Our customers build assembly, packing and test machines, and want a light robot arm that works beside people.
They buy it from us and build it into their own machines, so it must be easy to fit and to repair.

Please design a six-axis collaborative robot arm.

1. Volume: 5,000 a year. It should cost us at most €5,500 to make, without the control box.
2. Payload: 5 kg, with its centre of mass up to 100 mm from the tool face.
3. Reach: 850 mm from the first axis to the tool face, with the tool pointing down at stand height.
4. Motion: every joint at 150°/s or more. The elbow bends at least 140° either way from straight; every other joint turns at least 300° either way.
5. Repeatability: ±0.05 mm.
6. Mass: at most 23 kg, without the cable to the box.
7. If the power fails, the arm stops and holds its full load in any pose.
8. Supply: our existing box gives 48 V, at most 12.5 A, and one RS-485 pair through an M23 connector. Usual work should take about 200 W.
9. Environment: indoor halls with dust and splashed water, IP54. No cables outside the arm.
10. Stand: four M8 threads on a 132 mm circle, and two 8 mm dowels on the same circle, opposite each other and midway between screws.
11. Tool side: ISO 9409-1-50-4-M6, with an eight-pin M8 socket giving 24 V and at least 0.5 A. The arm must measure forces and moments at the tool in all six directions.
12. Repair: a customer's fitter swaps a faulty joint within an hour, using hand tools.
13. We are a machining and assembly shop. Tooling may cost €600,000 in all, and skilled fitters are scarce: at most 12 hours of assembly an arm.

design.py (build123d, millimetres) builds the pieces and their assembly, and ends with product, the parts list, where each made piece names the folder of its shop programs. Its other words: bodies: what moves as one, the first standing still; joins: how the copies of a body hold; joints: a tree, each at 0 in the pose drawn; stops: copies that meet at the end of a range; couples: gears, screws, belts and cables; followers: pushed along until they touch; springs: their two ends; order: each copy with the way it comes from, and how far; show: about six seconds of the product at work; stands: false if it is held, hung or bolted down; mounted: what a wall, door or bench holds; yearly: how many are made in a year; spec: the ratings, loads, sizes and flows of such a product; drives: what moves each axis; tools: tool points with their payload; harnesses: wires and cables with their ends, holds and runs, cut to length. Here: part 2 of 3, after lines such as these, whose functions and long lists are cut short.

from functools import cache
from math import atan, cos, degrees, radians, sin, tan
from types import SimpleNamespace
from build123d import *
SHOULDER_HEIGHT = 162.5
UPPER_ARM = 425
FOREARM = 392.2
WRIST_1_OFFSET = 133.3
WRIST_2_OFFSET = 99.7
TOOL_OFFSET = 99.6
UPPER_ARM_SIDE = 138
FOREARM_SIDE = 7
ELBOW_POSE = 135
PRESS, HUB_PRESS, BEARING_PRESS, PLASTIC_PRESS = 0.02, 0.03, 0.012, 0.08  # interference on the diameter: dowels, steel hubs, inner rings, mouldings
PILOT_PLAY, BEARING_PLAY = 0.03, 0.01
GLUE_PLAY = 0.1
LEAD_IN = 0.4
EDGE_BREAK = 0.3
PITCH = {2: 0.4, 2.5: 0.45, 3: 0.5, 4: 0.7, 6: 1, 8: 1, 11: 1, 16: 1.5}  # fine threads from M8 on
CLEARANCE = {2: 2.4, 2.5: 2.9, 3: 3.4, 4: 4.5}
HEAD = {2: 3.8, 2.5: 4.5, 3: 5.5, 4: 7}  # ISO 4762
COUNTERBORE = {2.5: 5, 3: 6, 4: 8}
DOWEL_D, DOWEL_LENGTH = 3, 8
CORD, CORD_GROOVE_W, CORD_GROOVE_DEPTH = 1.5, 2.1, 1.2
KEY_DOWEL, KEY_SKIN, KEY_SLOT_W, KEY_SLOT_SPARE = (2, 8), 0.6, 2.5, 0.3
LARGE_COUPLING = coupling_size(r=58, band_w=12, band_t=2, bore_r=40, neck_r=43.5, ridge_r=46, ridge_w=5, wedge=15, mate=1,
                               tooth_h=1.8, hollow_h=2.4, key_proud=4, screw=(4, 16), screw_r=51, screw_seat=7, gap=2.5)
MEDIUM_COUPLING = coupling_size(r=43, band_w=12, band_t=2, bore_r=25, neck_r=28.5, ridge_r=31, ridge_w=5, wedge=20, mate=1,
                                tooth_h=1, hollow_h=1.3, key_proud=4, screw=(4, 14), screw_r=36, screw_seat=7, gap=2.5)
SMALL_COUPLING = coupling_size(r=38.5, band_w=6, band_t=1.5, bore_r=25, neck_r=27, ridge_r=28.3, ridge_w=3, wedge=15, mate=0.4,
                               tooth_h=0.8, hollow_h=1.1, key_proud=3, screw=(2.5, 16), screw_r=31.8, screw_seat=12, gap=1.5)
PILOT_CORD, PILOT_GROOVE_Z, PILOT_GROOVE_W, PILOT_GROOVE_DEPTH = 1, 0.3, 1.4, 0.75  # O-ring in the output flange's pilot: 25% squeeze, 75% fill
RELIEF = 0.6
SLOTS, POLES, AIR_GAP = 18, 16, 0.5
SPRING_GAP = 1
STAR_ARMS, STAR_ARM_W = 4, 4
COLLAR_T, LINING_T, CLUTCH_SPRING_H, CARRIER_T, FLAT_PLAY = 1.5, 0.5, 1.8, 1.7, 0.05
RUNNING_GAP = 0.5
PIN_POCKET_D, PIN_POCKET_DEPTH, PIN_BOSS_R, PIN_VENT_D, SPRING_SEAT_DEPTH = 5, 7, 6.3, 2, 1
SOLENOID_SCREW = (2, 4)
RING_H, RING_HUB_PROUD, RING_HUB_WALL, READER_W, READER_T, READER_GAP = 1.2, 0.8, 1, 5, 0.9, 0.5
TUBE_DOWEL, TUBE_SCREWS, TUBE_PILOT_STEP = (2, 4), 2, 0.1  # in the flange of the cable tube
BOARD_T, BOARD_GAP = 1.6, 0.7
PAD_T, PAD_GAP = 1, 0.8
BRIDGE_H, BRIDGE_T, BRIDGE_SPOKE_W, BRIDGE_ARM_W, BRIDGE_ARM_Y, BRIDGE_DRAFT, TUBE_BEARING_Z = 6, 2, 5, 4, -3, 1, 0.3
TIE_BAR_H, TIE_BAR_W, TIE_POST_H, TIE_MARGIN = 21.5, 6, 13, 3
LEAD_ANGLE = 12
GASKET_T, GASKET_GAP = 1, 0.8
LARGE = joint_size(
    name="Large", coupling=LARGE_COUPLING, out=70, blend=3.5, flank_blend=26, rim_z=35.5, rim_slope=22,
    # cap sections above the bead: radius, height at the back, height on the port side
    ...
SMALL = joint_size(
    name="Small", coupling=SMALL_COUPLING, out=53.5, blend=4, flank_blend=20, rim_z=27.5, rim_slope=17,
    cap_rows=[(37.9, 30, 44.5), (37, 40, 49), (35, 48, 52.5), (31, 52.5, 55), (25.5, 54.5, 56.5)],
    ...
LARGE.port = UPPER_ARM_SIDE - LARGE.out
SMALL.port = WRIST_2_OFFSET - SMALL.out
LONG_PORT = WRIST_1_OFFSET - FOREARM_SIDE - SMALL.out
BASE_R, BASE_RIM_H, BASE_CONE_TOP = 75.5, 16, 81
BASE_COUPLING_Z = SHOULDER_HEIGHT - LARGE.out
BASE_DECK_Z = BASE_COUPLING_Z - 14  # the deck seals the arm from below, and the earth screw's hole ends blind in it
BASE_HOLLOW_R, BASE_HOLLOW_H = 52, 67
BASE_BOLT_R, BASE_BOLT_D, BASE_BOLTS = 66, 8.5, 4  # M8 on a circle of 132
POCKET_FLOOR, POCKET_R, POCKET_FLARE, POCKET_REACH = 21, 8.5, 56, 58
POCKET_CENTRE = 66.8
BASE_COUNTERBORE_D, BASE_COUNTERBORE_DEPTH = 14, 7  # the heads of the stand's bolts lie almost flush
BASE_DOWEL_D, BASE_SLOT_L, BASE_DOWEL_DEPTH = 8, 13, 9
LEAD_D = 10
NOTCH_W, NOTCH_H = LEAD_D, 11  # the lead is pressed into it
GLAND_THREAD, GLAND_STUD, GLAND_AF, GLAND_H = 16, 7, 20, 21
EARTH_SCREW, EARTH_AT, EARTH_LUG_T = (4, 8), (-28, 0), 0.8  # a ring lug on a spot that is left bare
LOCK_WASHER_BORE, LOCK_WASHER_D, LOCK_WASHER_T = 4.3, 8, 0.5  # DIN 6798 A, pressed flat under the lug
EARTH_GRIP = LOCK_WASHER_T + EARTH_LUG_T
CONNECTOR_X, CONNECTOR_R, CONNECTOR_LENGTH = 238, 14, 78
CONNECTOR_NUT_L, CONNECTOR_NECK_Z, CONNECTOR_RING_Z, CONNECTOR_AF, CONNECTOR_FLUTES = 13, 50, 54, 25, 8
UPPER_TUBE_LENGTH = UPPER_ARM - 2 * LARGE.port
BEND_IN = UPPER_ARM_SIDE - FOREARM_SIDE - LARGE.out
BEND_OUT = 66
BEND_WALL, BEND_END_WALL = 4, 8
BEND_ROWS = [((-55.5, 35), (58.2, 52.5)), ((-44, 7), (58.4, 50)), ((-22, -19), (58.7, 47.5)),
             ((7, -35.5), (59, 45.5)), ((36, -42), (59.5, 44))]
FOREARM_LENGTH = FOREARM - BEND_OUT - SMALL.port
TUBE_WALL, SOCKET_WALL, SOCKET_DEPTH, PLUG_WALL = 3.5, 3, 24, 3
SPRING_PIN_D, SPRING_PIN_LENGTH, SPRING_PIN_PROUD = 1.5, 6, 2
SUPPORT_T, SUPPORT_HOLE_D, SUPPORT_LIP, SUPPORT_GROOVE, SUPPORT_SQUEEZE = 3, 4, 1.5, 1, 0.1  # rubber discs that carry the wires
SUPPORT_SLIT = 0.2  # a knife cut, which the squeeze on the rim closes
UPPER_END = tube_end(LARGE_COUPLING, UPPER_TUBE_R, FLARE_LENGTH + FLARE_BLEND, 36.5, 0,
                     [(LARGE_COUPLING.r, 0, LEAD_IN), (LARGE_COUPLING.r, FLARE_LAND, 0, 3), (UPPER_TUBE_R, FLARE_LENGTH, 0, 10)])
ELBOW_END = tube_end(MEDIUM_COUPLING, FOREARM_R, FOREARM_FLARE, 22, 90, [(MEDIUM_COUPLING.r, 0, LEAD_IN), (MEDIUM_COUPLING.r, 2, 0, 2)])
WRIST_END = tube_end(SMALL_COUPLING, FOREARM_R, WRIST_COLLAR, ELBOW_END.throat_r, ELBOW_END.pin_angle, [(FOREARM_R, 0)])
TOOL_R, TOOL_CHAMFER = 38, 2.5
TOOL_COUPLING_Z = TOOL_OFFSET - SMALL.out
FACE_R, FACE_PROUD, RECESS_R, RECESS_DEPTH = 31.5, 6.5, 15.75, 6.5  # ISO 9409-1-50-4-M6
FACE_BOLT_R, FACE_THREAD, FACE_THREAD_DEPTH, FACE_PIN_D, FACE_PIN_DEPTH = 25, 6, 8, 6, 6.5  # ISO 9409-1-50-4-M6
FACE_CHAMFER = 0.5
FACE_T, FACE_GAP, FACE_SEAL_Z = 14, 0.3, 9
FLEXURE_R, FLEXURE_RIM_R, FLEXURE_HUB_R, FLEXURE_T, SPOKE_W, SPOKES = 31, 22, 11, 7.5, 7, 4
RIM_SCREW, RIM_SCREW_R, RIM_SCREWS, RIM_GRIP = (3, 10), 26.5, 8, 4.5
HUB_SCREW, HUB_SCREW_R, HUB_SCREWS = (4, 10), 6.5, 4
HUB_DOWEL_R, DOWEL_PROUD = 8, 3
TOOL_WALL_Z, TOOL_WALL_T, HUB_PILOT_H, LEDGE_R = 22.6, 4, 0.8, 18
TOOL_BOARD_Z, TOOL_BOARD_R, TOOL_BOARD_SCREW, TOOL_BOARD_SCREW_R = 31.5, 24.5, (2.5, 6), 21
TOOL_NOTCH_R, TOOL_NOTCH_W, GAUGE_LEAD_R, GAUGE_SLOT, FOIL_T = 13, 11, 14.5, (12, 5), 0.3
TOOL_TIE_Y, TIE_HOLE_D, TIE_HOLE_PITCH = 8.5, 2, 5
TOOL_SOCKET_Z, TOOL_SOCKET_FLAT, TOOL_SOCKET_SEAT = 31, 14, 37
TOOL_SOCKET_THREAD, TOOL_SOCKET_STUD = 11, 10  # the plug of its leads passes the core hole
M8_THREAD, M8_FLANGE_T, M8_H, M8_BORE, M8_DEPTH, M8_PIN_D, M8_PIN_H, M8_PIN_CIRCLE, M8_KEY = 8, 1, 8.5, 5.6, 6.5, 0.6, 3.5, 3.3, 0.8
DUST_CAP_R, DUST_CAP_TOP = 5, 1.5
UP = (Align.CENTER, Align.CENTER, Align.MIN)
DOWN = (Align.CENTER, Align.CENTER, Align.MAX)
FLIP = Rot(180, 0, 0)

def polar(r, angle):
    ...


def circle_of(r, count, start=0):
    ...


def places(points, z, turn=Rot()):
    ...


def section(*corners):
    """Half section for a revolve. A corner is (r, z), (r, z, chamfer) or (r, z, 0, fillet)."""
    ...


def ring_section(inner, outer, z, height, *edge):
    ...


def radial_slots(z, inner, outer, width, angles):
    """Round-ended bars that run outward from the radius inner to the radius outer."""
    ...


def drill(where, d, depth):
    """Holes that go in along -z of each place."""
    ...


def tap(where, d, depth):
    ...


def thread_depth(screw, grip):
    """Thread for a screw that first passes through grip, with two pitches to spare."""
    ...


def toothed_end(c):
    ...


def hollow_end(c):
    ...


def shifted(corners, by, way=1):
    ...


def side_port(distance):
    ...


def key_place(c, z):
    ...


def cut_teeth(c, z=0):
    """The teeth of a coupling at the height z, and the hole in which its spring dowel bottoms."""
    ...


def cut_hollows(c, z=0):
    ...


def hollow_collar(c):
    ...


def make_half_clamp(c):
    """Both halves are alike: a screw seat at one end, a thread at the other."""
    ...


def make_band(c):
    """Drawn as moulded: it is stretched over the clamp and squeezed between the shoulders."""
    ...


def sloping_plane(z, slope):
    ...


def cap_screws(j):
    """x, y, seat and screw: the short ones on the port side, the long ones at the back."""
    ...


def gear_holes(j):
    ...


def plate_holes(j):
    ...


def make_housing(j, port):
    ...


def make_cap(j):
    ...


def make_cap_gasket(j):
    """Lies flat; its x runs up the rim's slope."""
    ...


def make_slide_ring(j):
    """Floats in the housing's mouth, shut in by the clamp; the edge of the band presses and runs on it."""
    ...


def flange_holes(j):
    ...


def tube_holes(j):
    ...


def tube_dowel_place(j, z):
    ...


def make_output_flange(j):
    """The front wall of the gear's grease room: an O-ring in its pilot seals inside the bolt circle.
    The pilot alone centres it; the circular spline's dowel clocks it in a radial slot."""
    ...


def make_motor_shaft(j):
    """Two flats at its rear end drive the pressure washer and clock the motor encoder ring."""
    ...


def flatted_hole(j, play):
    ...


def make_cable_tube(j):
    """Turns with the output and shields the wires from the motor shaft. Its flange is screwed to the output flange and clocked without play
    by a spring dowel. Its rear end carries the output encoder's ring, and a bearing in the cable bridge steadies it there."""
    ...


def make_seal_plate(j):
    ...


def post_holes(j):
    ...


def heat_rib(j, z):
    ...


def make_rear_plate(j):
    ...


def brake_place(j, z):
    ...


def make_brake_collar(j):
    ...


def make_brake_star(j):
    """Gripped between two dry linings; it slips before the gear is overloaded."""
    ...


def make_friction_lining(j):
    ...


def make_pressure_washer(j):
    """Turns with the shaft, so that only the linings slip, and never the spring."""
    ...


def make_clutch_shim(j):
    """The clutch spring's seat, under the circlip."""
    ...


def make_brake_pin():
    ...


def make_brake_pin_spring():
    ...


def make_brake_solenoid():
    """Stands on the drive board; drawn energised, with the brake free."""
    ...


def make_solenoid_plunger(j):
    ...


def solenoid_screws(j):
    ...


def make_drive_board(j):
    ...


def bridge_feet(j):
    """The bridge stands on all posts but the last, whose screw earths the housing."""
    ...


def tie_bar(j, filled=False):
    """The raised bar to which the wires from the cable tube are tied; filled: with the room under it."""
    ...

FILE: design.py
def make_cable_bridge(j, stock=0):
    """Stands over the drive board. It holds the cable tube's bearing, leads the wires into the tube over a round lip that
    doesn't turn against them, and takes their pull and twist at a tie bar and a tie post. It is centred by the tube, then screwed down.
    stock: what the mould leaves in the bearing's seat."""
    _, outside, width, race = j.tube_bearing
    seat, seat_top, deck, hub = (outside - PLASTIC_PRESS) / 2 - stock, TUBE_BEARING_Z + width, BRIDGE_H - BRIDGE_T, j.bridge_hub_r
    lip, lip_z, top = j.tube_bore_r - 0.2, seat_top + 0.3, BRIDGE_H + 0.8
    with BuildPart() as bridge:
        with BuildSketch(Plane.XY.offset(deck)):
            add(radial_slots(0, 0, j.post_r, BRIDGE_SPOKE_W, j.cap_angles[:-1]))
            with Locations(*bridge_feet(j)):
                Circle(j.post_d / 2 + 0.1)
            with Locations((j.port_tie_x / 2, BRIDGE_ARM_Y)):
                RectangleRounded(j.port_tie_x, BRIDGE_ARM_W, 0.8)
            Circle(hub - 1, mode=Mode.SUBTRACT)
        extrude(amount=BRIDGE_T)
        revolve(section((seat, TUBE_BEARING_Z, 0.3 + stock), (hub - 0.1, TUBE_BEARING_Z), (hub, deck), (hub - 0.1, top, 0, 0.6), (lip, top, 0, 2),
                        (lip, lip_z), (race + 0.7, lip_z), (race + 0.7, seat_top), (seat, seat_top)), Axis.Z)
        with Locations(*bridge_feet(j)):
            Cone(j.post_d / 2, j.post_d / 2 + 0.1, deck, align=UP)
        with BuildSketch(Plane.XY.offset(BRIDGE_H)), Locations((j.port_tie_x, BRIDGE_ARM_Y)):
            RectangleRounded(BRIDGE_T + 0.5, BRIDGE_ARM_W, 0.8, align=(Align.MAX, Align.CENTER))
        extrude(amount=TIE_POST_H - BRIDGE_H, taper=BRIDGE_DRAFT)
        add(tie_bar(j))
        drill(places(bridge_feet(j), BRIDGE_H), CLEARANCE[j.bridge_screw[0]], BRIDGE_H)
    return bridge.part


def make_thermal_pad(j):
    with BuildPart() as pad:
        extrude(heat_rib(j, j.board_z - (PAD_T + PAD_GAP) / 2), PAD_T)
    return pad.part


def make_encoder_reader():
    with BuildPart() as reader:
        Box(READER_W, READER_W, READER_T, align=DOWN)
    return reader.part


def reader_place(j, k):
    return Pos(*polar(j.reader_r[k], j.reader_angles[k]), j.board_z)


def make_motor_encoder_ring(j):
    """The track on its steel cup, bonded onto the shaft's end behind the circlip, where no force of the clutch reaches it.
    The joint is positioned by this ring."""
    track = j.output_ring_r + 0.8
    with BuildPart() as ring:
        revolve(section((0, j.carrier_z), (j.motor_ring_r, j.carrier_z, LEAD_IN), (j.motor_ring_r, j.ring_top), (track, j.ring_top),
                        (track, j.shaft_top), (0, j.shaft_top)), Axis.Z)
        extrude(flatted_hole(j, PILOT_PLAY), j.shaft_top, mode=Mode.SUBTRACT)
    return ring.part


def make_output_encoder_ring(j):
    """Tells the joint's angle at start-up, and checks the motor's ring from then on. Its hub is bonded onto the cable tube."""
    bore = j.tube_r + PILOT_PLAY / 2
    with BuildPart() as ring:
        revolve(ring_section(bore, j.output_ring_r, j.ring_z, RING_H, 0.3), Axis.Z)
        revolve(ring_section(bore, j.tube_r + RING_HUB_WALL, j.ring_seat_z, RING_H + 2 * RING_HUB_PROUD, 0.3), Axis.Z)
    return ring.part


# ================================================================ motor, gear, bearings and seals (bought)
def make_stator(j):
    bore, yoke = j.rotor_r + AIR_GAP, j.step_r - 1
    coil_w = 2 * (bore + 1) * tan(radians(180 / SLOTS)) - 0.4
    with BuildPart() as stator:
        revolve(ring_section(bore, j.stator_r, j.stack_z, j.stack, 0.3), Axis.Z)
        with BuildSketch(Plane.XY.offset(j.stack_z - j.end_turn)):
            with PolarLocations((bore + 1 + yoke) / 2, SLOTS, LEAD_ANGLE):
                Rectangle(yoke - bore - 1, coil_w)
        extrude(amount=j.stack + 2 * j.end_turn)
    return stator.part


def make_rotor(j):
    with BuildPart() as rotor:
        revolve(ring_section(j.rotor_seat_r, j.rotor_r, j.stack_z, j.stack, 0.3), Axis.Z)
        with BuildSketch(Plane.XY.offset(j.stack_z)):
            with PolarLocations(j.rotor_r, POLES):
                Rectangle(4, 1)  # gaps between the magnets
        extrude(amount=j.stack, mode=Mode.SUBTRACT)
    return rotor.part


def make_flexspline(j):
    bore = j.pitch_r - 0.5
    with BuildPart() as hat:
        revolve(section((bore, j.pilot_z + 0.5), (j.pitch_r + 0.2, j.pilot_z + 0.5), (j.pitch_r + 0.2, j.cross_z), (j.pitch_r, j.cross_z + 1),
                        (j.pitch_r, j.seat_z - 1), (j.seal_plate_r - 3.5, j.seat_z - 1), (j.race_r + 1, j.brim_z),
                        (j.gear_r - PILOT_PLAY / 2, j.brim_z), (j.gear_r - PILOT_PLAY / 2, j.seat_z, LEAD_IN),
                        (j.seal_plate_r - 3.5, j.seat_z), (j.seal_plate_r - 4, j.seat_z - 0.5), (bore, j.seat_z - 0.5)), Axis.Z)
        drill(places(gear_holes(j), j.seat_z), CLEARANCE[j.gear_screw[0]], j.brim_t)
    return hat.part


def make_circular_spline(j):
    spigot, shoulder = j.register_r - BEARING_PLAY / 2, j.register_z - RELIEF
    with BuildPart() as spline:
        revolve(section((j.pilot_r, j.spline_z, LEAD_IN), (j.spline_r, j.spline_z, LEAD_IN), (j.spline_r, shoulder), (spigot, shoulder),
                        (spigot, j.cross_z, EDGE_BREAK), (j.pitch_r + 0.3, j.cross_z),
                        (j.pitch_r + 0.3, j.pilot_z + 0.3), (j.pilot_r, j.pilot_z + 0.3)), Axis.Z)
        drill(places(flange_holes(j), j.cross_z), CLEARANCE[j.flange_screw[0]], j.spline_w)
        drill([Pos(j.flange_screw_r, 0, j.spline_z) * FLIP], DOWEL_D - PRESS, DOWEL_LENGTH / 2 + 1)
    return spline.part


def make_wave_generator(j):
    """The oval cam with its thin ball bearing, drawn round."""
    rim, front, race = j.pitch_r - 0.55, j.pilot_z + 1, j.pitch_r * 0.8
    with BuildPart() as cam:
        revolve(section((j.cam_seat_r, front), (race, front), (race, front + 1), (rim - 1, front + 1), (rim - 1, front), (rim, front),
                        (rim, j.cross_z, LEAD_IN), (j.cam_seat_r + 3, j.cross_z), (j.cam_seat_r + 3, j.cam_top), (j.cam_seat_r, j.cam_top, 0.3)), Axis.Z)
    return cam.part


def roller_track(j, gap):
    middle, roller = j.cross_z + j.cross_w / 2, j.cross_w / 5
    return [(j.race_r + gap, middle - roller), (j.race_r + gap + roller, middle), (j.race_r + gap, middle + roller)]


def inner_ring_thread(j):
    return thread_depth(j.flange_screw, j.cross_z - j.flange_seat)


def make_output_bearing_inner(j):
    """Inner ring with the crossed rollers."""
    bore, back = j.pitch_r + 0.7, j.brim_z - 0.5
    with BuildPart() as ring:
        revolve(section((bore, j.cross_z), (j.register_r, j.cross_z), (j.register_r, j.register_z, EDGE_BREAK), (j.race_r, j.register_z),
                        *roller_track(j, 0), (j.race_r, back), (bore, back)), Axis.Z)
        tap(places(flange_holes(j), j.cross_z, FLIP), j.flange_screw[0], inner_ring_thread(j))
    return ring.part


def make_output_bearing_outer(j):
    gap, rim = 0.05, j.gear_r - PILOT_PLAY / 2
    with BuildPart() as ring:
        revolve(section((rim, j.cross_z, LEAD_IN), (j.race_r + gap, j.cross_z), *roller_track(j, gap), (j.race_r + gap, j.brim_z), (rim, j.brim_z, LEAD_IN)), Axis.Z)
        drill(places(gear_holes(j), j.brim_z), CLEARANCE[j.gear_screw[0]], j.cross_w)
    return ring.part


def ball_track(width, r):
    middle, ball = width / 2, width / 4
    return [(r, 0), (r, middle - ball), (r + ball / 2, middle), (r, middle + ball), (r, width)]


def make_bearing_inner(size):
    bore, _, width, race = size
    with BuildPart() as ring:
        revolve(section((bore / 2, 0, 0.3), *ball_track(width, race - 0.1), (bore / 2, width, 0.3)), Axis.Z)
    return ring.part


def make_bearing_outer(size):
    _, outside, width, race = size
    with BuildPart() as ring:
        revolve(section((outside / 2, 0, 0.3), *ball_track(width, race - 0.05), (outside / 2, width, 0.3)), Axis.Z)
    return ring.part


def make_lip_seal(shaft_d, bore_d, width):
    lip, case = shaft_d / 2, bore_d / 2 + PRESS
    with BuildPart() as seal:
        revolve(section((lip + 1, 0), (case, 0, 0.3), (case, width, 0.3), (case - 1.2, width), (case - 1.2, 1), (lip + 1.8, 1),
                        (lip + 1.2, width - 0.5), (lip + 0.4, width - 0.5), (lip, width - 1)), Axis.Z)
    return seal.part


def make_o_ring(bore_d, cord=CORD):
    with BuildPart() as ring:
        Torus((bore_d + cord) / 2, cord / 2)
    return ring.part


def make_wave_spring(inner, outer, strip, gap, turns=1):
    """Drawn a quarter of a millimetre into both seats; two turns lie crest on crest."""
    step = (inner + outer) / 4
    low, high = -0.25, (gap + 0.25 if turns == 1 else gap / 2 + 0.05) - strip
    wave = [(k * step, low if k % 2 else high) for k in range(-3, 4)]
    with BuildPart() as spring:
        with BuildSketch(Plane.XZ):
            with BuildLine():
                for lift in (0, strip):
                    for (x0, z0), (x1, z1) in zip(wave, wave[1:]):
                        Bezier((x0, z0 + lift), (x0 + step / 3, z0 + lift), (x1 - step / 3, z1 + lift), (x1, z1 + lift))
                for x, z in (wave[0], wave[-1]):
                    Line((x, z), (x, z + strip))
            make_face()
            if turns == 2:
                mirror(about=Plane.ZX.offset(gap / 2))
        extrude(amount=outer + 1, both=True)
        revolve(ring_section(inner, outer, -gap, 3 * gap), Axis.Z, mode=Mode.INTERSECT)
    return spring.part


def make_circlip(j):
    with BuildPart() as clip:
        with BuildSketch():
            Circle(j.journal_r + 2.5)
            Circle(j.clip_r, mode=Mode.SUBTRACT)
            with Locations(polar(j.journal_r, 45)):
                Rectangle(8, 2, rotation=45, mode=Mode.SUBTRACT)
        extrude(amount=j.clip_t)
    return clip.part


@cache
def make_screw(d, length):
    with BuildPart() as screw:
        revolve(section((0, -length), (d / 2, -length, 0.12 * d), (d / 2, 0), (HEAD[d] / 2, 0), (HEAD[d] / 2, d, 0.1 * d), (0, d)), Axis.Z)
        with BuildSketch(Plane.XY.offset(d)):
            RegularPolygon(0.39 * d, 6, major_radius=False)
        extrude(amount=-0.55 * d, mode=Mode.SUBTRACT)
    return screw.part


def make_dowel():
    with BuildPart() as dowel:
        revolve(section((0, 0), (DOWEL_D / 2, 0, 0.3), (DOWEL_D / 2, DOWEL_LENGTH, 0.3), (0, DOWEL_LENGTH)), Axis.Z)
    return dowel.part


def make_spring_pin(d, length):
    r = (d + HUB_PRESS) / 2
    with BuildPart() as pin:
        revolve(section((r - d / 5, 0), (r, 0, d / 10), (r, length, d / 10), (r - d / 5, length)), Axis.Z, 345)
    return pin.part


# ================================================================ base, tubes and elbow bend
BASE_HOLES = circle_of(BASE_BOLT_R, BASE_BOLTS, 45)


def base_section():
    c = LARGE_COUPLING
    core = (GLAND_THREAD - PITCH[GLAND_THREAD]) / 2
    return section(*shifted(hollow_end(c), BASE_COUPLING_Z), (c.r, BASE_COUPLING_Z - c.shoulder, LEAD_IN), (c.r, BASE_CONE_TOP, 0, 15),
                   (BASE_R, BASE_RIM_H, 0, 15), (BASE_R, 0, 0.8), (BASE_HOLLOW_R, 0, 1), (BASE_HOLLOW_R, BASE_HOLLOW_H, 0, 8),
                   (core, BASE_HOLLOW_H), (core, BASE_DECK_Z), (c.bore_r, BASE_DECK_Z))


def bolt_pocket():
    """Plan of a pocket on +x: a wide V with a round bottom."""
    apex = POCKET_CENTRE - POCKET_R / sin(radians(POCKET_FLARE))
    dx, dy = polar(POCKET_REACH, POCKET_FLARE)
    with BuildSketch() as sketch:
        Polygon((apex, 0), (apex + dx, -dy), (apex + dx, dy), align=None)
        fillet(sketch.vertices().sort_by(Axis.X)[0], POCKET_R)
    return sketch.sketch


def make_base():
    """The edges of the pockets' floors, of the counterbores and of the cable notch are drawn sharp."""
    with BuildPart() as base:
        revolve(base_section(), Axis.Z)
        cut_hollows(LARGE_COUPLING, BASE_COUPLING_Z)
        pocket = bolt_pocket()
        with BuildSketch(Plane.XY.offset(POCKET_FLOOR)):
            with PolarLocations(0, BASE_BOLTS, 45):
                add(pocket)
        extrude(amount=BASE_COUPLING_Z, mode=Mode.SUBTRACT)
        drill(places(BASE_HOLES, POCKET_FLOOR), BASE_BOLT_D, POCKET_FLOOR)
        drill(places(BASE_HOLES, POCKET_FLOOR), BASE_COUNTERBORE_D, BASE_COUNTERBORE_DEPTH)
        with BuildSketch():
            with Locations((0, BASE_BOLT_R)):
                Circle(BASE_DOWEL_D / 2)
            with Locations((0, -BASE_BOLT_R)):
                SlotOverall(BASE_SLOT_L, BASE_DOWEL_D, rotation=90)
        extrude(amount=BASE_DOWEL_DEPTH, mode=Mode.SUBTRACT)
        with BuildSketch(Plane.YZ):
            SlotOverall(2 * NOTCH_H, NOTCH_W, rotation=90)
        extrude(amount=BASE_R + 1, mode=Mode.SUBTRACT)
        drill([Pos(0, 0, BASE_DECK_Z)], GLAND_THREAD, BASE_DECK_Z - BASE_HOLLOW_H)
        tap([Pos(*EARTH_AT, BASE_DECK_Z)], EARTH_SCREW[0], thread_depth(EARTH_SCREW, EARTH_GRIP))
    return base.part


def make_earth_lock_washer():
    with BuildPart() as washer:
        revolve(ring_section(LOCK_WASHER_BORE / 2, LOCK_WASHER_D / 2, 0, LOCK_WASHER_T), Axis.Z)
    return washer.part


def make_cable_gland():
    with BuildPart() as gland:
        revolve(section((LEAD_D / 2, -GLAND_STUD), (GLAND_THREAD / 2, -GLAND_STUD, 0.8), (GLAND_THREAD / 2, 7),
                        (GLAND_AF / 2 - 0.5, 7), (GLAND_AF / 2 - 0.5, GLAND_H, 0, 3.5), (LEAD_D / 2, GLAND_H)), Axis.Z)
        for z, height in ((0, 4), (7, 9)):
            with BuildSketch(Plane.XY.offset(z)):
                RegularPolygon(GLAND_AF / 2, 6, major_radius=False)
                Circle(LEAD_D / 2, mode=Mode.SUBTRACT)
            extrude(amount=height)
    return gland.part


def make_inline_connector():
    """The arm's half of the M23 pair: gland nut, shell and coupling ring, from the cable at z = 0."""
    r, shell, nut, neck, ring, end = CONNECTOR_R, CONNECTOR_R - 0.5, CONNECTOR_NUT_L, CONNECTOR_NECK_Z, CONNECTOR_RING_Z, CONNECTOR_LENGTH
    with BuildPart() as connector:
        revolve(section((0, 0), (shell, 0, 0, 3), (shell, nut, 0.4), (r - 2, nut), (r - 2, nut + 0.6), (shell, nut + 0.6, 0.4),
                        (shell, neck, 0.8), (r - 2.5, neck), (r - 2.5, ring), (r, ring, 0.8), (r, end, 0.8),
                        (r - 2.5, end), (r - 2.5, end - 10), (r - 5, end - 10), (r - 5, end - 2), (0, end - 2)), Axis.Z)
        for z, length in ((0, nut), (neck - 10, 10)):
            with Locations((0, 0, z)), PolarLocations(CONNECTOR_AF / 2 + 2, 2):
                Box(4, 2 * r, length, align=UP, mode=Mode.SUBTRACT)  # spanner flats
        with Locations((0, 0, ring)), PolarLocations(r + 2.2, CONNECTOR_FLUTES, 180 / CONNECTOR_FLUTES):
            Cylinder(3, end - ring - 3, align=UP, mode=Mode.SUBTRACT)
        drill(places([polar(5.5, a) for a in (0, 60, 120, 180)], end - 2), 2, 8)
        drill(places([polar(6, a) for a in (225, 255, 285, 315)], end - 2), 1, 8)
    return connector.part


BEND_ENDS = [(LARGE_COUPLING, Pos(0, 0, BEND_IN)), (MEDIUM_COUPLING, side_port(BEND_OUT))]


def bend_loft(wall=0):
    """z is the elbow's axis, x the forearm's."""
    top, front = BEND_IN - LARGE_COUPLING.shoulder, BEND_OUT - MEDIUM_COUPLING.shoulder
    big, small = LARGE_COUPLING.r, MEDIUM_COUPLING.r
    with BuildPart() as bend:
        for back, throat in [((-big, top), (big, top)), *BEND_ROWS, ((front, -small), (front, small))]:
            a, b = Vector(back[0], 0, back[1]), Vector(throat[0], 0, throat[1])
            with BuildSketch(Plane((a + b) / 2, x_dir=b - a, z_dir=(b - a).cross(Vector(0, 1, 0)))):
                Circle((b - a).length / 2 - wall)
        loft()
        if wall:
            split(bisect_by=Plane.XY.offset(top - BEND_END_WALL), keep=Keep.BOTTOM)
            split(bisect_by=Plane.YZ.offset(front - BEND_END_WALL), keep=Keep.BOTTOM)
    return bend.part


def bend_window(c):
    with BuildPart() as window:
        Cylinder(c.bore_r - 1.5, c.shoulder + BEND_END_WALL + 1, align=DOWN)
    return window.part


def make_elbow_bend():
    with BuildPart() as bend:
        add(bend_loft())
        add(bend_loft(BEND_WALL), mode=Mode.SUBTRACT)
        for c, place in BEND_ENDS:
            add(place * bend_window(c), mode=Mode.SUBTRACT)
            add(place * hollow_collar(c))
    return bend.part


UPPER_TUBE_SIZE, FOREARM_TUBE_SIZE = (UPPER_END, UPPER_END, UPPER_TUBE_LENGTH), (ELBOW_END, WRIST_END, FOREARM_LENGTH)


def seam_pin(e, z):
    return Pos(*polar(e.tube_r - SOCKET_WALL / 2, e.pin_angle), z)


def tube_pin_holes(near, far, length):
    return [seam_pin(near, near.seam) * FLIP, seam_pin(near, length - far.seam)]


def arm_tube_section(near, far, length):
    """length: between the middles of the two couplings."""
    start, end, r, depth = near.seam, length - far.seam, near.tube_r, SOCKET_DEPTH + 0.5
    socket, bore = r - SOCKET_WALL, r - TUBE_WALL
    return section((socket, start, 0.3), (r, start), (r, end), (socket, end, 0.3), (socket, end - depth),
                   (bore, end - depth), (bore, start + depth), (socket, start + depth))


def make_arm_tube(near, far, length):
    with BuildPart() as tube:
        revolve(arm_tube_section(near, far, length), Axis.Z)
        drill(tube_pin_holes(near, far, length), SPRING_PIN_D, SPRING_PIN_LENGTH - SPRING_PIN_PROUD)
    return tube.part


def tube_flange_section(e):
    c, plug, tip = e.coupling, e.tube_r - SOCKET_WALL - GLUE_PLAY / 2, e.seam + SOCKET_DEPTH
    hollow, web = e.tube_r - SOCKET_WALL - PLUG_WALL, c.shoulder + 5
    step = [(hollow, web, 0, 2), (e.throat_r, web, LEAD_IN)] if hollow > e.throat_r else []
    low, groove = support_z(e), e.throat_r + SUPPORT_GROOVE
    seat = [(e.throat_r, low + SUPPORT_T), (groove, low + SUPPORT_T), (groove, low), (e.throat_r, low)]
    return section(*toothed_end(c), *shifted(e.flare, c.shoulder), (e.tube_r, e.seam), (plug, e.seam), (plug, tip, LEAD_IN), (hollow, tip, LEAD_IN),
                   *step, *seat, (e.throat_r, c.floor, LEAD_IN), (c.bore_r, c.floor))


def make_tube_flange(e):
    with BuildPart() as flange:
        revolve(tube_flange_section(e), Axis.Z)
        cut_teeth(e.coupling)
        drill([seam_pin(e, e.seam)], SPRING_PIN_D, SPRING_PIN_PROUD + 0.5)
    return flange.part


def support_z(e):
    return e.coupling.floor + SUPPORT_LIP


def make_wire_support(e):
    """A rubber disc, slit from the hole to the rim. It is twisted open, slipped sideways over the finished harness and sprung into the groove of a tube flange."""
    with BuildPart() as support:
        Cylinder(e.throat_r + SUPPORT_GROOVE + SUPPORT_SQUEEZE, SUPPORT_T, align=UP)
        drill([Pos(0, 0, SUPPORT_T)], SUPPORT_HOLE_D, SUPPORT_T)
        Box(SUPPORT_SLIT, e.tube_r, SUPPORT_T, align=(Align.CENTER, Align.MIN, Align.MIN), mode=Mode.SUBTRACT)
    return support.part


# ================================================================ tool end
TOOL_SOCKET_PLACE = Pos(0, 0, TOOL_SOCKET_Z) * side_port(TOOL_SOCKET_SEAT)
RIM_HOLES = circle_of(RIM_SCREW_R, RIM_SCREWS, 180 / RIM_SCREWS)
HUB_HOLES = circle_of(HUB_SCREW_R, HUB_SCREWS, 45)
FACE_HOLES = circle_of(FACE_BOLT_R, 4, 45)
TOOL_BOARD_HOLES = circle_of(TOOL_BOARD_SCREW_R, 2, 45)
FLEXURE_TOP = FACE_T + FLEXURE_T
HUB_TOP = TOOL_WALL_Z + HUB_PILOT_H
TOOL_FLOOR_Z = TOOL_WALL_Z + TOOL_WALL_T
HUB_DOWELS, RIM_DOWELS = circle_of(HUB_DOWEL_R, 2, 90), [(-RIM_SCREW_R, 0)]
FLEXURE_DOWELS = places(HUB_DOWELS, HUB_TOP + DOWEL_PROUD - DOWEL_LENGTH) + places(RIM_DOWELS, FACE_T - DOWEL_PROUD)
FACE_GROOVE_R = FACE_R + FACE_GAP - CORD_GROOVE_DEPTH


def tool_housing_section():
    c, bore = SMALL_COUPLING, FACE_R + FACE_GAP
    return section(*shifted(hollow_end(c), TOOL_COUPLING_Z), (TOOL_R, TOOL_COUPLING_Z - c.shoulder, 0.3), (TOOL_R, FACE_PROUD, TOOL_CHAMFER),
                   (bore, FACE_PROUD, 0.6), (bore, TOOL_WALL_Z), (FLEXURE_HUB_R, TOOL_WALL_Z, 0.3), (FLEXURE_HUB_R, HUB_TOP), (0, HUB_TOP),
                   (0, TOOL_FLOOR_Z), (LEDGE_R, TOOL_FLOOR_Z), (LEDGE_R, TOOL_BOARD_Z), (c.bore_r, TOOL_BOARD_Z))


def make_tool_housing():
    with BuildPart() as housing:
        revolve(tool_housing_section(), Axis.Z)
        cut_hollows(SMALL_COUPLING, TOOL_COUPLING_Z)
        drill(places(HUB_HOLES, TOOL_FLOOR_Z), CLEARANCE[HUB_SCREW[0]], TOOL_WALL_T)
        drill(places(HUB_DOWELS, TOOL_FLOOR_Z), DOWEL_D + PILOT_PLAY, TOOL_WALL_T)
        with BuildSketch(Plane.XY.offset(TOOL_WALL_Z)), Locations((-GAUGE_LEAD_R, 0)):
            SlotOverall(*GAUGE_SLOT, rotation=90)
        extrude(amount=TOOL_WALL_T, mode=Mode.SUBTRACT)
        tap(places(TOOL_BOARD_HOLES, TOOL_BOARD_Z), TOOL_BOARD_SCREW[0], thread_depth(TOOL_BOARD_SCREW, BOARD_T))
        with Locations(TOOL_SOCKET_PLACE):
            Box(TOOL_SOCKET_FLAT, TOOL_R, 2, align=UP, mode=Mode.SUBTRACT)
        drill([TOOL_SOCKET_PLACE], TOOL_SOCKET_THREAD, TOOL_SOCKET_STUD + 1.5)
        drill([TOOL_SOCKET_PLACE], TOOL_SOCKET_THREAD - PITCH[TOOL_SOCKET_THREAD], TOOL_SOCKET_SEAT - LEDGE_R + 1)
    return housing.part


def tool_flange_section():
    pilot = FLEXURE_RIM_R - PILOT_PLAY / 2
    return section((0, RECESS_DEPTH), (RECESS_R, RECESS_DEPTH), (RECESS_R, 0, 0.5), (FACE_R, 0, 0.5), (FACE_R, FACE_SEAL_Z), (FACE_GROOVE_R, FACE_SEAL_Z),
                   (FACE_GROOVE_R, FACE_SEAL_Z + CORD_GROOVE_W), (FACE_R, FACE_SEAL_Z + CORD_GROOVE_W), (FACE_R, FACE_T, LEAD_IN),
                   (pilot + 1, FACE_T), (pilot + 1, FACE_T + HUB_PILOT_H, 0.3), (0, FACE_T + HUB_PILOT_H))


def make_tool_flange():
    with BuildPart() as flange:
        revolve(tool_flange_section(), Axis.Z)
        tap(places(FACE_HOLES, 0, FLIP), FACE_THREAD, FACE_THREAD_DEPTH)
        drill([Pos(FACE_BOLT_R, 0, 0) * FLIP], FACE_PIN_D, FACE_PIN_DEPTH)
        drill([Pos(FACE_BOLT_R, 0, 0) * FLIP], FACE_PIN_D - 0.2, FACE_PIN_DEPTH + 1)
        with Locations(*FACE_HOLES, (FACE_BOLT_R, 0)):
            Cone(FACE_THREAD / 2 + FACE_CHAMFER, FACE_THREAD / 2, FACE_CHAMFER, align=UP, mode=Mode.SUBTRACT)
        tap(places(RIM_HOLES, FACE_T), RIM_SCREW[0], thread_depth(RIM_SCREW, RIM_GRIP))
        drill(places(RIM_DOWELS, FACE_T), DOWEL_D + PILOT_PLAY, DOWEL_PROUD + 1)
        drill(places(RIM_DOWELS, FACE_T), DOWEL_D - 0.2, DOWEL_PROUD + 2)
    return flange.part

def flexure_section():
    hub, under = FLEXURE_HUB_R - PILOT_PLAY / 2, FACE_T + HUB_PILOT_H + FACE_GAP
    return section((0, under), (FLEXURE_RIM_R + 1, under), (FLEXURE_RIM_R + 1, FACE_T, 0.3), (FLEXURE_R, FACE_T, 0.3),
                   (FLEXURE_R, FLEXURE_TOP, 0.3), (hub, FLEXURE_TOP), (hub, HUB_TOP, 0.3), (0, HUB_TOP))


def flexure_windows():
    with BuildSketch() as sketch:
        Circle(FLEXURE_RIM_R)
        Circle(FLEXURE_HUB_R + 1, mode=Mode.SUBTRACT)
        for k in range(SPOKES // 2):
            Rectangle(2 * FLEXURE_R, SPOKE_W, rotation=k * 360 / SPOKES, mode=Mode.SUBTRACT)
        fillet(sketch.vertices(), 3.2)
    return sketch.sketch


def make_sensor_flexure():
    """The force sensor's spoked wheel: its rim carries the tool flange, its hub sits in the tool housing."""
    with BuildPart() as flexure:
        revolve(flexure_section(), Axis.Z)
        extrude(flexure_windows(), FLEXURE_TOP, mode=Mode.SUBTRACT)
        drill(places(RIM_HOLES, FLEXURE_TOP), CLEARANCE[RIM_SCREW[0]], FLEXURE_T)
        drill(places(RIM_HOLES, FLEXURE_TOP), COUNTERBORE[RIM_SCREW[0]], FLEXURE_T - RIM_GRIP)
        drill(places(HUB_HOLES, HUB_TOP), HUB_SCREW[0], HUB_TOP - FACE_T)
        drill(places(HUB_DOWELS + RIM_DOWELS, HUB_TOP), DOWEL_D - PRESS, HUB_TOP - FACE_T)
    return flexure.part


def make_strain_gauge_foil():
    with BuildPart() as foil:
        with BuildSketch(Plane.XY.offset(FLEXURE_TOP)):
            Circle(FLEXURE_HUB_R + 2.5)
            for k in range(SPOKES // 2):
                Rectangle(2 * FLEXURE_RIM_R, SPOKE_W, rotation=k * 360 / SPOKES)
            Circle(FLEXURE_HUB_R + 0.5, mode=Mode.SUBTRACT)
        extrude(amount=FOIL_T)
    return foil.part


def make_tool_board():
    with BuildPart() as board:
        with BuildSketch():
            Circle(TOOL_BOARD_R)
            with PolarLocations(TOOL_NOTCH_R + 10, 2):
                RectangleRounded(20, TOOL_NOTCH_W, 2, mode=Mode.SUBTRACT)
            with GridLocations(TIE_HOLE_PITCH, 2 * TOOL_TIE_Y, 2, 2):  # a cable tie goes through each pair
                Circle(TIE_HOLE_D / 2, mode=Mode.SUBTRACT)
        extrude(amount=BOARD_T)
        drill(places(TOOL_BOARD_HOLES, BOARD_T), TOOL_BOARD_SCREW[0] + 0.2, BOARD_T)
    return board.part


def make_tool_socket():
    stud, r, floor = TOOL_SOCKET_THREAD / 2, M8_THREAD / 2, M8_H - M8_DEPTH
    with BuildPart() as socket:
        revolve(section((0, -TOOL_SOCKET_STUD), (stud, -TOOL_SOCKET_STUD, 0.5), (stud, 0), (stud + 0.8, 0), (stud + 0.8, M8_FLANGE_T, 0.3), (r, M8_FLANGE_T),
                        (r, M8_H, 0.5), (M8_BORE / 2, M8_H, 0.3), (M8_BORE / 2, floor), (0, floor)), Axis.Z)
        with Locations(*places([(0, 0), *circle_of(M8_PIN_CIRCLE / 2, 7)], floor)):
            Cylinder(M8_PIN_D / 2, M8_PIN_H, align=UP)
        with Locations((-M8_BORE / 2, 0, floor)):
            Box(1.5 * M8_KEY, M8_KEY, M8_DEPTH - 1, align=UP)
    return socket.part


def make_dust_cap():
    r, rim, top = M8_THREAD / 2, M8_FLANGE_T + 0.3, M8_H + DUST_CAP_TOP
    with BuildPart() as cap:
        revolve(section((r, rim), (DUST_CAP_R, rim, 0.3), (DUST_CAP_R, top, 0, 1.8), (0, top), (0, M8_H), (r, M8_H)), Axis.Z)
    return cap.part


# ================================================================ where everything stands
BASE_JOINT = Pos(0, 0, SHOULDER_HEIGHT) * Rot(0, 0, 180)
SHOULDER = BASE_JOINT * side_port(UPPER_ARM_SIDE) * Rot(0, 0, 180)
ELBOW = SHOULDER * Pos(UPPER_ARM, 0, 0) * Rot(0, 0, 180)
BEND = ELBOW * Pos(0, 0, FOREARM_SIDE - UPPER_ARM_SIDE) * Rot(0, 0, 180 + ELBOW_POSE)
WRIST_1 = BEND * Pos(FOREARM, 0, 0) * Rot(0, 180, 0)
WRIST_2 = WRIST_1 * Pos(0, 0, FOREARM_SIDE - WRIST_1_OFFSET) * Rot(0, 0, 180) * Rot(0, -90, 0)
WRIST_3 = WRIST_2 * Pos(0, 0, -WRIST_2_OFFSET) * Rot(0, 0, 180) * Rot(0, -90, 0)
TOOL = WRIST_3 * Pos(0, 0, -TOOL_OFFSET) * Rot(0, 0, 180)
UPPER_TUBE = SHOULDER * side_port(LARGE.port)
UPPER_TUBE_END = ELBOW * side_port(LARGE.port)
FOREARM_TUBE = BEND * side_port(BEND_OUT)
FOREARM_END = WRIST_1 * side_port(SMALL.port)
CONNECTOR = Pos(0, 0, CONNECTOR_R) * side_port(CONNECTOR_X)
TUBE_ENDS = [(UPPER_END, UPPER_TUBE), (UPPER_END, UPPER_TUBE_END), (ELBOW_END, FOREARM_TUBE), (WRIST_END, FOREARM_END)]
SUPPORTS = [place * Pos(0, 0, support_z(e)) for e, place in TUBE_ENDS]

LINKS = ["base", "shoulder link", "upper arm", "forearm", "wrist 1 link", "wrist 2 link", "tool"]


def module(name, j, number, frame, output_coupling, housed, driven):
    """housed: the link that carries the housing; driven: the link that the output flange is clamped to."""
    return SimpleNamespace(name=name, j=j, number=number, frame=frame, coupling=output_coupling,
                           output=output_coupling * Pos(0, 0, j.out), housed=housed, driven=driven)


MODULES = [
    module("base joint", LARGE, 0, BASE_JOINT, Pos(0, 0, BASE_COUPLING_Z), 1, 0),
    module("shoulder", LARGE, 1, SHOULDER, BASE_JOINT * side_port(LARGE.port), 2, 1),
    module("elbow", LARGE, 2, ELBOW, BEND * Pos(0, 0, BEND_IN), 2, 3),
    module("wrist 1", SMALL, 0, WRIST_1, WRIST_2 * side_port(LONG_PORT), 3, 4),
    module("wrist 2", SMALL, 1, WRIST_2, WRIST_3 * side_port(SMALL.port), 4, 5),
    module("wrist 3", SMALL, 2, WRIST_3, TOOL * Pos(0, 0, TOOL_COUPLING_Z), 5, 6),
]

# size, number, place, link, the toothed piece and the one with hollows
COUPLINGS = [
    ("Large", 0, MODULES[0].coupling, 0, "Large output flange-1", "Base-1"),
    ("Large", 1, MODULES[1].coupling, 1, "Large output flange-2", "Large housing-1"),
    ("Large", 2, UPPER_TUBE, 2, "Upper flange-1", "Large housing-2"),
    ("Large", 3, UPPER_TUBE_END, 2, "Upper flange-2", "Large housing-3"),
    ("Large", 4, MODULES[2].coupling, 3, "Large output flange-3", "Elbow bend-1"),
    ("Medium", 0, FOREARM_TUBE, 3, "Forearm elbow flange-1", "Elbow bend-1"),
    ("Small", 0, FOREARM_END, 3, "Forearm wrist flange-1", "Small housing-1"),
    ("Small", 1, MODULES[3].coupling, 4, "Small output flange-1", "Long port housing-1"),
    ("Small", 2, MODULES[4].coupling, 5, "Small output flange-2", "Small housing-2"),
    ("Small", 3, MODULES[5].coupling, 6, "Small output flange-3", "Tool housing-1"),
]
COUPLING_SIZES = {"Large": LARGE_COUPLING, "Medium": MEDIUM_COUPLING, "Small": SMALL_COUPLING}
KEY_DOWELS = {size: key_place(c, c.mate - c.key_proud) for size, c in COUPLING_SIZES.items()}
HOUSINGS = ["Large housing-1", "Large housing-2", "Large housing-3", "Small housing-1", "Long port housing-1", "Small housing-2"]


def housed(j, piece, where=(Pos(),)):
    """Copies in each module of a size, in the housing's frame."""
    return [m.frame * p * piece for m in MODULES if m.j is j for p in where]


def driven(j, piece, where=(Pos(),)):
    """Copies in each module of a size, in the output's frame."""
    return [m.output * p * piece for m in MODULES if m.j is j for p in where]


def coupled(size, piece, where=(Pos(),)):
    return [place * p * piece for name, _, place, *_ in COUPLINGS if name == size for p in where]


def level(z):
    return [Pos(0, 0, z)]


PAIR = (Rot(), Rot(0, 0, 180))


def clamp_screws(c):
    return [half * Pos(c.screw_r, c.screw_seat, 0) * Rot(-90, 0, 0) for half in PAIR]


def cap_screw_places(j, which):
    return [Pos(x, y, seat) for x, y, seat, screw in cap_screws(j) if screw == j.cap_screws[which]]


def lining_places(j):
    return [Pos(0, 0, j.collar_top), Pos(0, 0, j.star_top)]


def star_place(j):
    return [Pos(0, 0, j.star_z) * Rot(0, 0, j.pin_angle + 180 / STAR_ARMS)]


def gasket_place(j):
    return [sloping_plane(j.rim_z, j.rim_slope).location * Pos(0, 0, (GASKET_GAP * cos(radians(j.rim_slope)) - GASKET_T) / 2)]


def output_seal(j):
    """Comes with the gear, in the sizes of its spline and its bearing."""
    return int(2 * j.spline_r), int(2 * j.gear_r), j.output_seal_w


def o_ring_bore(j):
    return round(2 * (j.seal_plate_r - CORD_GROOVE_W))


def pilot_o_ring(j):
    return int(2 * (j.pilot_r - PILOT_GROOVE_DEPTH)), PILOT_CORD


def pilot_o_ring_place(j):
    return level(j.spline_z + PILOT_GROOVE_Z + PILOT_GROOVE_W / 2)


def preload_spring(j):
    return j.race_split + 1, j.bearing_r - 0.2, j.preload[0], SPRING_GAP


def friction_spring(j):
    return j.journal_r + 0.3, j.lining_r - 0.3, j.clutch_spring[0], CLUTCH_SPRING_H, 2


TOOL_O_RING = 61

if __name__ == "__main__":
    L, S = LARGE, SMALL
    small_housing = make_housing(S, S.port)
    brake_pin, pin_spring, solenoid = make_brake_pin(), make_brake_pin_spring(), make_brake_solenoid()
    reader, dowel, key_dowel, spring_pin = make_encoder_reader(), make_dowel(), make_spring_pin(*KEY_DOWEL), make_spring_pin(SPRING_PIN_D, SPRING_PIN_LENGTH)
    tube_dowel = make_spring_pin(*TUBE_DOWEL)
    upper_flange, upper_support, forearm_support = make_tube_flange(UPPER_END), make_wire_support(UPPER_END), make_wire_support(ELBOW_END)
    assembly = Compound(children=[
        Pos() * make_base(),  # Base-1
        Pos(0, 0, BASE_HOLLOW_H) * FLIP * make_cable_gland(),  # Cable gland-1
        Pos(*EARTH_AT, BASE_DECK_Z) * make_earth_lock_washer(),  # Earth lock washer-1
        Pos(*EARTH_AT, BASE_DECK_Z + EARTH_GRIP) * make_screw(*EARTH_SCREW),  # Earth screw-1
        CONNECTOR * make_inline_connector(),  # Inline connector-1
        UPPER_TUBE * make_arm_tube(*UPPER_TUBE_SIZE),  # Upper tube-1
        *[place * upper_flange for place in (UPPER_TUBE, UPPER_TUBE_END)],  # Upper flange
        BEND * make_elbow_bend(),  # Elbow bend-1
        FOREARM_TUBE * make_tube_flange(ELBOW_END),  # Forearm elbow flange-1
        FOREARM_TUBE * make_arm_tube(*FOREARM_TUBE_SIZE),  # Forearm tube-1
        FOREARM_END * make_tube_flange(WRIST_END),  # Forearm wrist flange-1
        *[place * seam_pin(e, e.seam - SPRING_PIN_PROUD) * spring_pin for e, place in TUBE_ENDS],  # Tube pin
        *[place * upper_support for place in SUPPORTS[:2]],  # Upper wire support
        *[place * forearm_support for place in SUPPORTS[2:]],  # Forearm wire support
        *[place * KEY_DOWELS[size] * key_dowel for size, _, place, *_ in COUPLINGS],  # Coupling dowel
        *housed(L, make_housing(L, L.port)),  # Large housing
        *[frame * small_housing for frame in (WRIST_1, WRIST_3)],  # Small housing
        WRIST_2 * make_housing(S, LONG_PORT),  # Long port housing-1
        *coupled("Large", make_half_clamp(LARGE_COUPLING), PAIR),  # Large half clamp
        *coupled("Large", make_screw(*LARGE_COUPLING.screw), clamp_screws(LARGE_COUPLING)),  # Large clamp screw
        *coupled("Large", make_band(LARGE_COUPLING)),  # Large band
        *coupled("Medium", make_half_clamp(MEDIUM_COUPLING), PAIR),  # Medium half clamp
        *coupled("Medium", make_screw(*MEDIUM_COUPLING.screw), clamp_screws(MEDIUM_COUPLING)),  # Medium clamp screw
        *coupled("Medium", make_band(MEDIUM_COUPLING)),  # Medium band
        *coupled("Small", make_half_clamp(SMALL_COUPLING), PAIR),  # Small half clamp
        *coupled("Small", make_screw(*SMALL_COUPLING.screw), clamp_screws(SMALL_COUPLING)),  # Small clamp screw
        *coupled("Small", make_band(SMALL_COUPLING)),  # Small band
        *housed(L, make_cap(L)),  # Large cap
        *housed(L, make_cap_gasket(L), gasket_place(L)),  # Large cap gasket
        *housed(L, make_screw(*L.cap_screws[0]), cap_screw_places(L, 0)),  # Large cap front screw
        *housed(L, make_screw(*L.cap_screws[1]), cap_screw_places(L, 1)),  # Large cap back screw
        *housed(L, make_slide_ring(L)),  # Large slide ring
        *driven(L, make_output_flange(L)),  # Large output flange
        *driven(L, make_o_ring(*pilot_o_ring(L)), pilot_o_ring_place(L)),  # Large flange O ring
        *driven(L, make_screw(*L.flange_screw), places(flange_holes(L), L.flange_seat, FLIP)),  # Large flange screw
        *driven(L, make_cable_tube(L)),  # Large cable tube
        *driven(L, make_screw(*L.tube_screw), places(tube_holes(L), L.tube_front_z, FLIP)),  # Large tube screw
        *driven(L, make_bearing_inner(L.tube_bearing), level(L.board_top + TUBE_BEARING_Z)),  # Large tube bearing inner ring
        *housed(L, make_bearing_outer(L.tube_bearing), level(L.board_top + TUBE_BEARING_Z)),  # Large tube bearing outer ring
        *housed(L, make_cable_bridge(L), level(L.board_top)),  # Large cable bridge
        *housed(L, make_screw(*L.bridge_screw), places(bridge_feet(L), L.board_top + BRIDGE_H)),  # Large bridge screw
        *driven(L, make_circular_spline(L)),  # Large circular spline
        *driven(L, make_output_bearing_inner(L)),  # Large output bearing inner ring
        *housed(L, make_output_bearing_outer(L)),  # Large output bearing outer ring
        *housed(L, make_flexspline(L)),  # Large flexspline
        *housed(L, make_wave_generator(L)),  # Large wave generator
        *housed(L, make_screw(*L.gear_screw), places(gear_holes(L), L.cross_z, FLIP)),  # Large gear screw
        *housed(L, make_lip_seal(*output_seal(L)), level(L.spline_z)),  # Large output seal
        *housed(L, make_seal_plate(L)),  # Large seal plate
        *housed(L, make_lip_seal(*L.seal), [Pos(0, 0, L.seal_z + L.seal[2]) * FLIP]),  # Large shaft seal
        *housed(L, make_o_ring(o_ring_bore(L)), level(L.seat_z + CORD_GROOVE_DEPTH / 2)),  # Large O ring
        *housed(L, make_stator(L)),  # Large stator
        *housed(L, make_rotor(L)),  # Large rotor
        *housed(L, make_motor_shaft(L)),  # Large motor shaft
        *housed(L, make_bearing_inner(L.bearing), level(L.front_bearing_z)),  # Large sealed bearing inner ring
        *housed(L, make_bearing_outer(L.bearing), level(L.front_bearing_z)),  # Large sealed bearing outer ring
        *housed(L, make_bearing_inner(L.bearing), level(L.plate_z)),  # Large bearing inner ring
        *housed(L, make_bearing_outer(L.bearing), level(L.plate_z)),  # Large bearing outer ring
        *housed(L, make_wave_spring(*preload_spring(L)), level(L.bearing_top)),  # Large preload spring
        *housed(L, make_rear_plate(L)),  # Large rear plate
        *housed(L, make_screw(*L.plate_screw), places(plate_holes(L), L.plate_top)),  # Large plate screw
        *housed(L, make_brake_collar(L)),  # Large brake collar
        *housed(L, make_brake_star(L), star_place(L)),  # Large brake star
        *housed(L, make_wave_spring(*friction_spring(L)), level(L.washer_z + L.washer_t)),  # Large friction spring
        *housed(L, make_friction_lining(L), lining_places(L)),  # Large friction lining
        *housed(L, make_pressure_washer(L), level(L.washer_z)),  # Large pressure washer
        *housed(L, make_clutch_shim(L), level(L.shim_z)),  # Large clutch shim
        *housed(L, make_circlip(L), level(L.clip_z)),  # Large circlip
        *housed(L, make_solenoid_plunger(L), [brake_place(L, L.board_top)]),  # Large solenoid plunger
        *housed(L, make_motor_encoder_ring(L)),  # Large motor encoder ring
        *driven(L, make_output_encoder_ring(L)),  # Large output encoder ring
        *housed(L, make_thermal_pad(L)),  # Large thermal pad
        *housed(L, make_drive_board(L), level(L.board_z)),  # Large drive board
        *housed(L, make_screw(*L.board_screw), places(post_holes(L)[-1:], L.board_top)),  # Large board screw
        *housed(S, make_cap(S)),  # Small cap
        *housed(S, make_cap_gasket(S), gasket_place(S)),  # Small cap gasket
        *housed(S, make_screw(*S.cap_screws[0]), cap_screw_places(S, 0)),  # Small cap front screw
        *housed(S, make_screw(*S.cap_screws[1]), cap_screw_places(S, 1)),  # Small cap back screw
        *housed(S, make_slide_ring(S)),  # Small slide ring
        *driven(S, make_output_flange(S)),  # Small output flange
        *driven(S, make_o_ring(*pilot_o_ring(S)), pilot_o_ring_place(S)),  # Small flange O ring
        *driven(S, make_screw(*S.flange_screw), places(flange_holes(S), S.flange_seat, FLIP)),  # Small flange screw
        *driven(S, make_cable_tube(S)),  # Small cable tube
        *driven(S, make_screw(*S.tube_screw), places(tube_holes(S), S.tube_front_z, FLIP)),  # Small tube screw
        *driven(S, make_bearing_inner(S.tube_bearing), level(S.board_top + TUBE_BEARING_Z)),  # Small tube bearing inner ring
        *housed(S, make_bearing_outer(S.tube_bearing), level(S.board_top + TUBE_BEARING_Z)),  # Small tube bearing outer ring
        *housed(S, make_cable_bridge(S), level(S.board_top)),  # Small cable bridge
        *housed(S, make_screw(*S.bridge_screw), places(bridge_feet(S), S.board_top + BRIDGE_H)),  # Small bridge screw
        *driven(S, make_circular_spline(S)),  # Small circular spline
        *driven(S, make_output_bearing_inner(S)),  # Small output bearing inner ring
        *housed(S, make_output_bearing_outer(S)),  # Small output bearing outer ring
        *housed(S, make_flexspline(S)),  # Small flexspline
        *housed(S, make_wave_generator(S)),  # Small wave generator
        *housed(S, make_screw(*S.gear_screw), places(gear_holes(S), S.cross_z, FLIP)),  # Small gear screw
        *housed(S, make_lip_seal(*output_seal(S)), level(S.spline_z + RUNNING_GAP)),  # Small output seal
        *housed(S, make_seal_plate(S)),  # Small seal plate
        *housed(S, make_lip_seal(*S.seal), [Pos(0, 0, S.seal_z + S.seal[2]) * FLIP]),  # Small shaft seal
        *housed(S, make_o_ring(o_ring_bore(S)), level(S.seat_z + CORD_GROOVE_DEPTH / 2)),  # Small O ring
        *housed(S, make_stator(S)),  # Small stator
        *housed(S, make_rotor(S)),  # Small rotor
        *housed(S, make_motor_shaft(S)),  # Small motor shaft
        *housed(S, make_bearing_inner(S.bearing), level(S.front_bearing_z)),  # Small sealed bearing inner ring
        *housed(S, make_bearing_outer(S.bearing), level(S.front_bearing_z)),  # Small sealed bearing outer ring
        *housed(S, make_bearing_inner(S.bearing), level(S.plate_z)),  # Small bearing inner ring
        *housed(S, make_bearing_outer(S.bearing), level(S.plate_z)),  # Small bearing outer ring
        *housed(S, make_wave_spring(*preload_spring(S)), level(S.bearing_top)),  # Small preload spring
        *housed(S, make_rear_plate(S)),  # Small rear plate
        *housed(S, make_screw(*S.plate_screw), places(plate_holes(S), S.plate_top)),  # Small plate screw
        *housed(S, make_brake_collar(S)),  # Small brake collar
        *housed(S, make_brake_star(S), star_place(S)),  # Small brake star
        *housed(S, make_wave_spring(*friction_spring(S)), level(S.washer_z + S.washer_t)),  # Small friction spring
        *housed(S, make_friction_lining(S), lining_places(S)),  # Small friction lining
        *housed(S, make_pressure_washer(S), level(S.washer_z)),  # Small pressure washer
        *housed(S, make_clutch_shim(S), level(S.shim_z)),  # Small clutch shim
        *housed(S, make_circlip(S), level(S.clip_z)),  # Small circlip
        *housed(S, make_solenoid_plunger(S), [brake_place(S, S.board_top)]),  # Small solenoid plunger
        *housed(S, make_motor_encoder_ring(S)),  # Small motor encoder ring
        *driven(S, make_output_encoder_ring(S)),  # Small output encoder ring
        *housed(S, make_thermal_pad(S)),  # Small thermal pad
        *housed(S, make_drive_board(S), level(S.board_z)),  # Small drive board
        *housed(S, make_screw(*S.board_screw), places(post_holes(S)[-1:], S.board_top)),  # Small board screw
        *[m.frame * brake_place(m.j, m.j.pin_z) * brake_pin for m in MODULES],  # Brake pin
        *[m.frame * brake_place(m.j, m.j.pin_z - SPRING_SEAT_DEPTH) * pin_spring for m in MODULES],  # Brake pin spring
        *[m.frame * brake_place(m.j, m.j.board_top) * solenoid for m in MODULES],  # Brake solenoid
        *[m.frame * p * make_screw(*SOLENOID_SCREW) for m in MODULES for p in solenoid_screws(m.j)],  # Solenoid screw
        *[m.frame * reader_place(m.j, k) * reader for m in MODULES for k in (0, 1)],  # Encoder reader
        *[m.output * Pos(m.j.flange_screw_r, 0, m.j.spline_z - DOWEL_LENGTH / 2) * dowel for m in MODULES],  # Flange dowel
        *[m.output * tube_dowel_place(m.j, m.j.tube_front_z) * tube_dowel for m in MODULES],  # Cable tube dowel
        TOOL * make_tool_housing(),  # Tool housing-1
        TOOL * make_tool_flange(),  # Tool flange-1
        TOOL * Pos(0, 0, FACE_SEAL_Z + CORD_GROOVE_W / 2) * make_o_ring(TOOL_O_RING),  # Tool O ring-1
        TOOL * make_sensor_flexure(),  # Sensor flexure-1
        *[TOOL * p * dowel for p in FLEXURE_DOWELS],  # Flexure dowel
        TOOL * make_strain_gauge_foil(),  # Strain gauge foil-1
        *[TOOL * p * make_screw(*RIM_SCREW) for p in places(RIM_HOLES, FACE_T + RIM_GRIP)],  # Flexure rim screw
        *[TOOL * p * make_screw(*HUB_SCREW) for p in places(HUB_HOLES, TOOL_FLOOR_Z)],  # Flexure hub screw
        TOOL * Pos(0, 0, TOOL_BOARD_Z) * make_tool_board(),  # Tool board-1
        *[TOOL * p * make_screw(*TOOL_BOARD_SCREW) for p in places(TOOL_BOARD_HOLES, TOOL_BOARD_Z + BOARD_T)],  # Tool board screw
        TOOL * TOOL_SOCKET_PLACE * make_tool_socket(),  # Tool socket-1
        TOOL * TOOL_SOCKET_PLACE * make_dust_cap(),  # Dust cap-1
    ])


# ================================================================ product
def point(frame, x=0, y=0, z=0):
    return [round(v, 3) for v in (frame * Pos(x, y, z)).position]


def way(frame, x=0, y=0, z=1):
    return [round(v, 6) for v in (frame * Pos(x, y, z)).position - frame.position]


def copies(name, number, count=1):
    return [f"{name}-{number * count + k + 1}" for k in range(count)]


def part(m, name):
    return f"{m.j.name} {name}-{m.number + 1}"


def parts(m, name, count):
    return copies(f"{m.j.name} {name}", m.number, count)


def shared(m, name, count=1):
    return copies(name, MODULES.index(m), count)


def made(name, material, finish, **more):
    return {name: {"folder": name.lower().replace(" ", "_"), "material": material, "finish": finish, **more}}


def bought(name, what, material, finish, grams, **more):
    return {name: {"bought": what, "material": material, "finish": finish, "grams": grams, **more}}


def screw_piece(name, screw):
    return {name: {"bought": "ISO4762 M%gx%g" % screw}}


def thread(male, d, start, end):
    return {"male": male, "d": d, "pitch": PITCH[d], "from": start, "to": end}


GREY, BLUE, ANODISED = "#626365 paint", "#5f8fb4 plastic", "aluminium"
BAR, STRONG_BAR, CAST = "aluminium 6061-T6", "aluminium 7075-T6", "aluminium A356"  # the castings are heat treated to T6
CLAMP_MATERIALS = {"Large": STRONG_BAR, "Medium": STRONG_BAR, "Small": "alloy steel 42CrMo4"}  # the steel is bought quenched and tempered
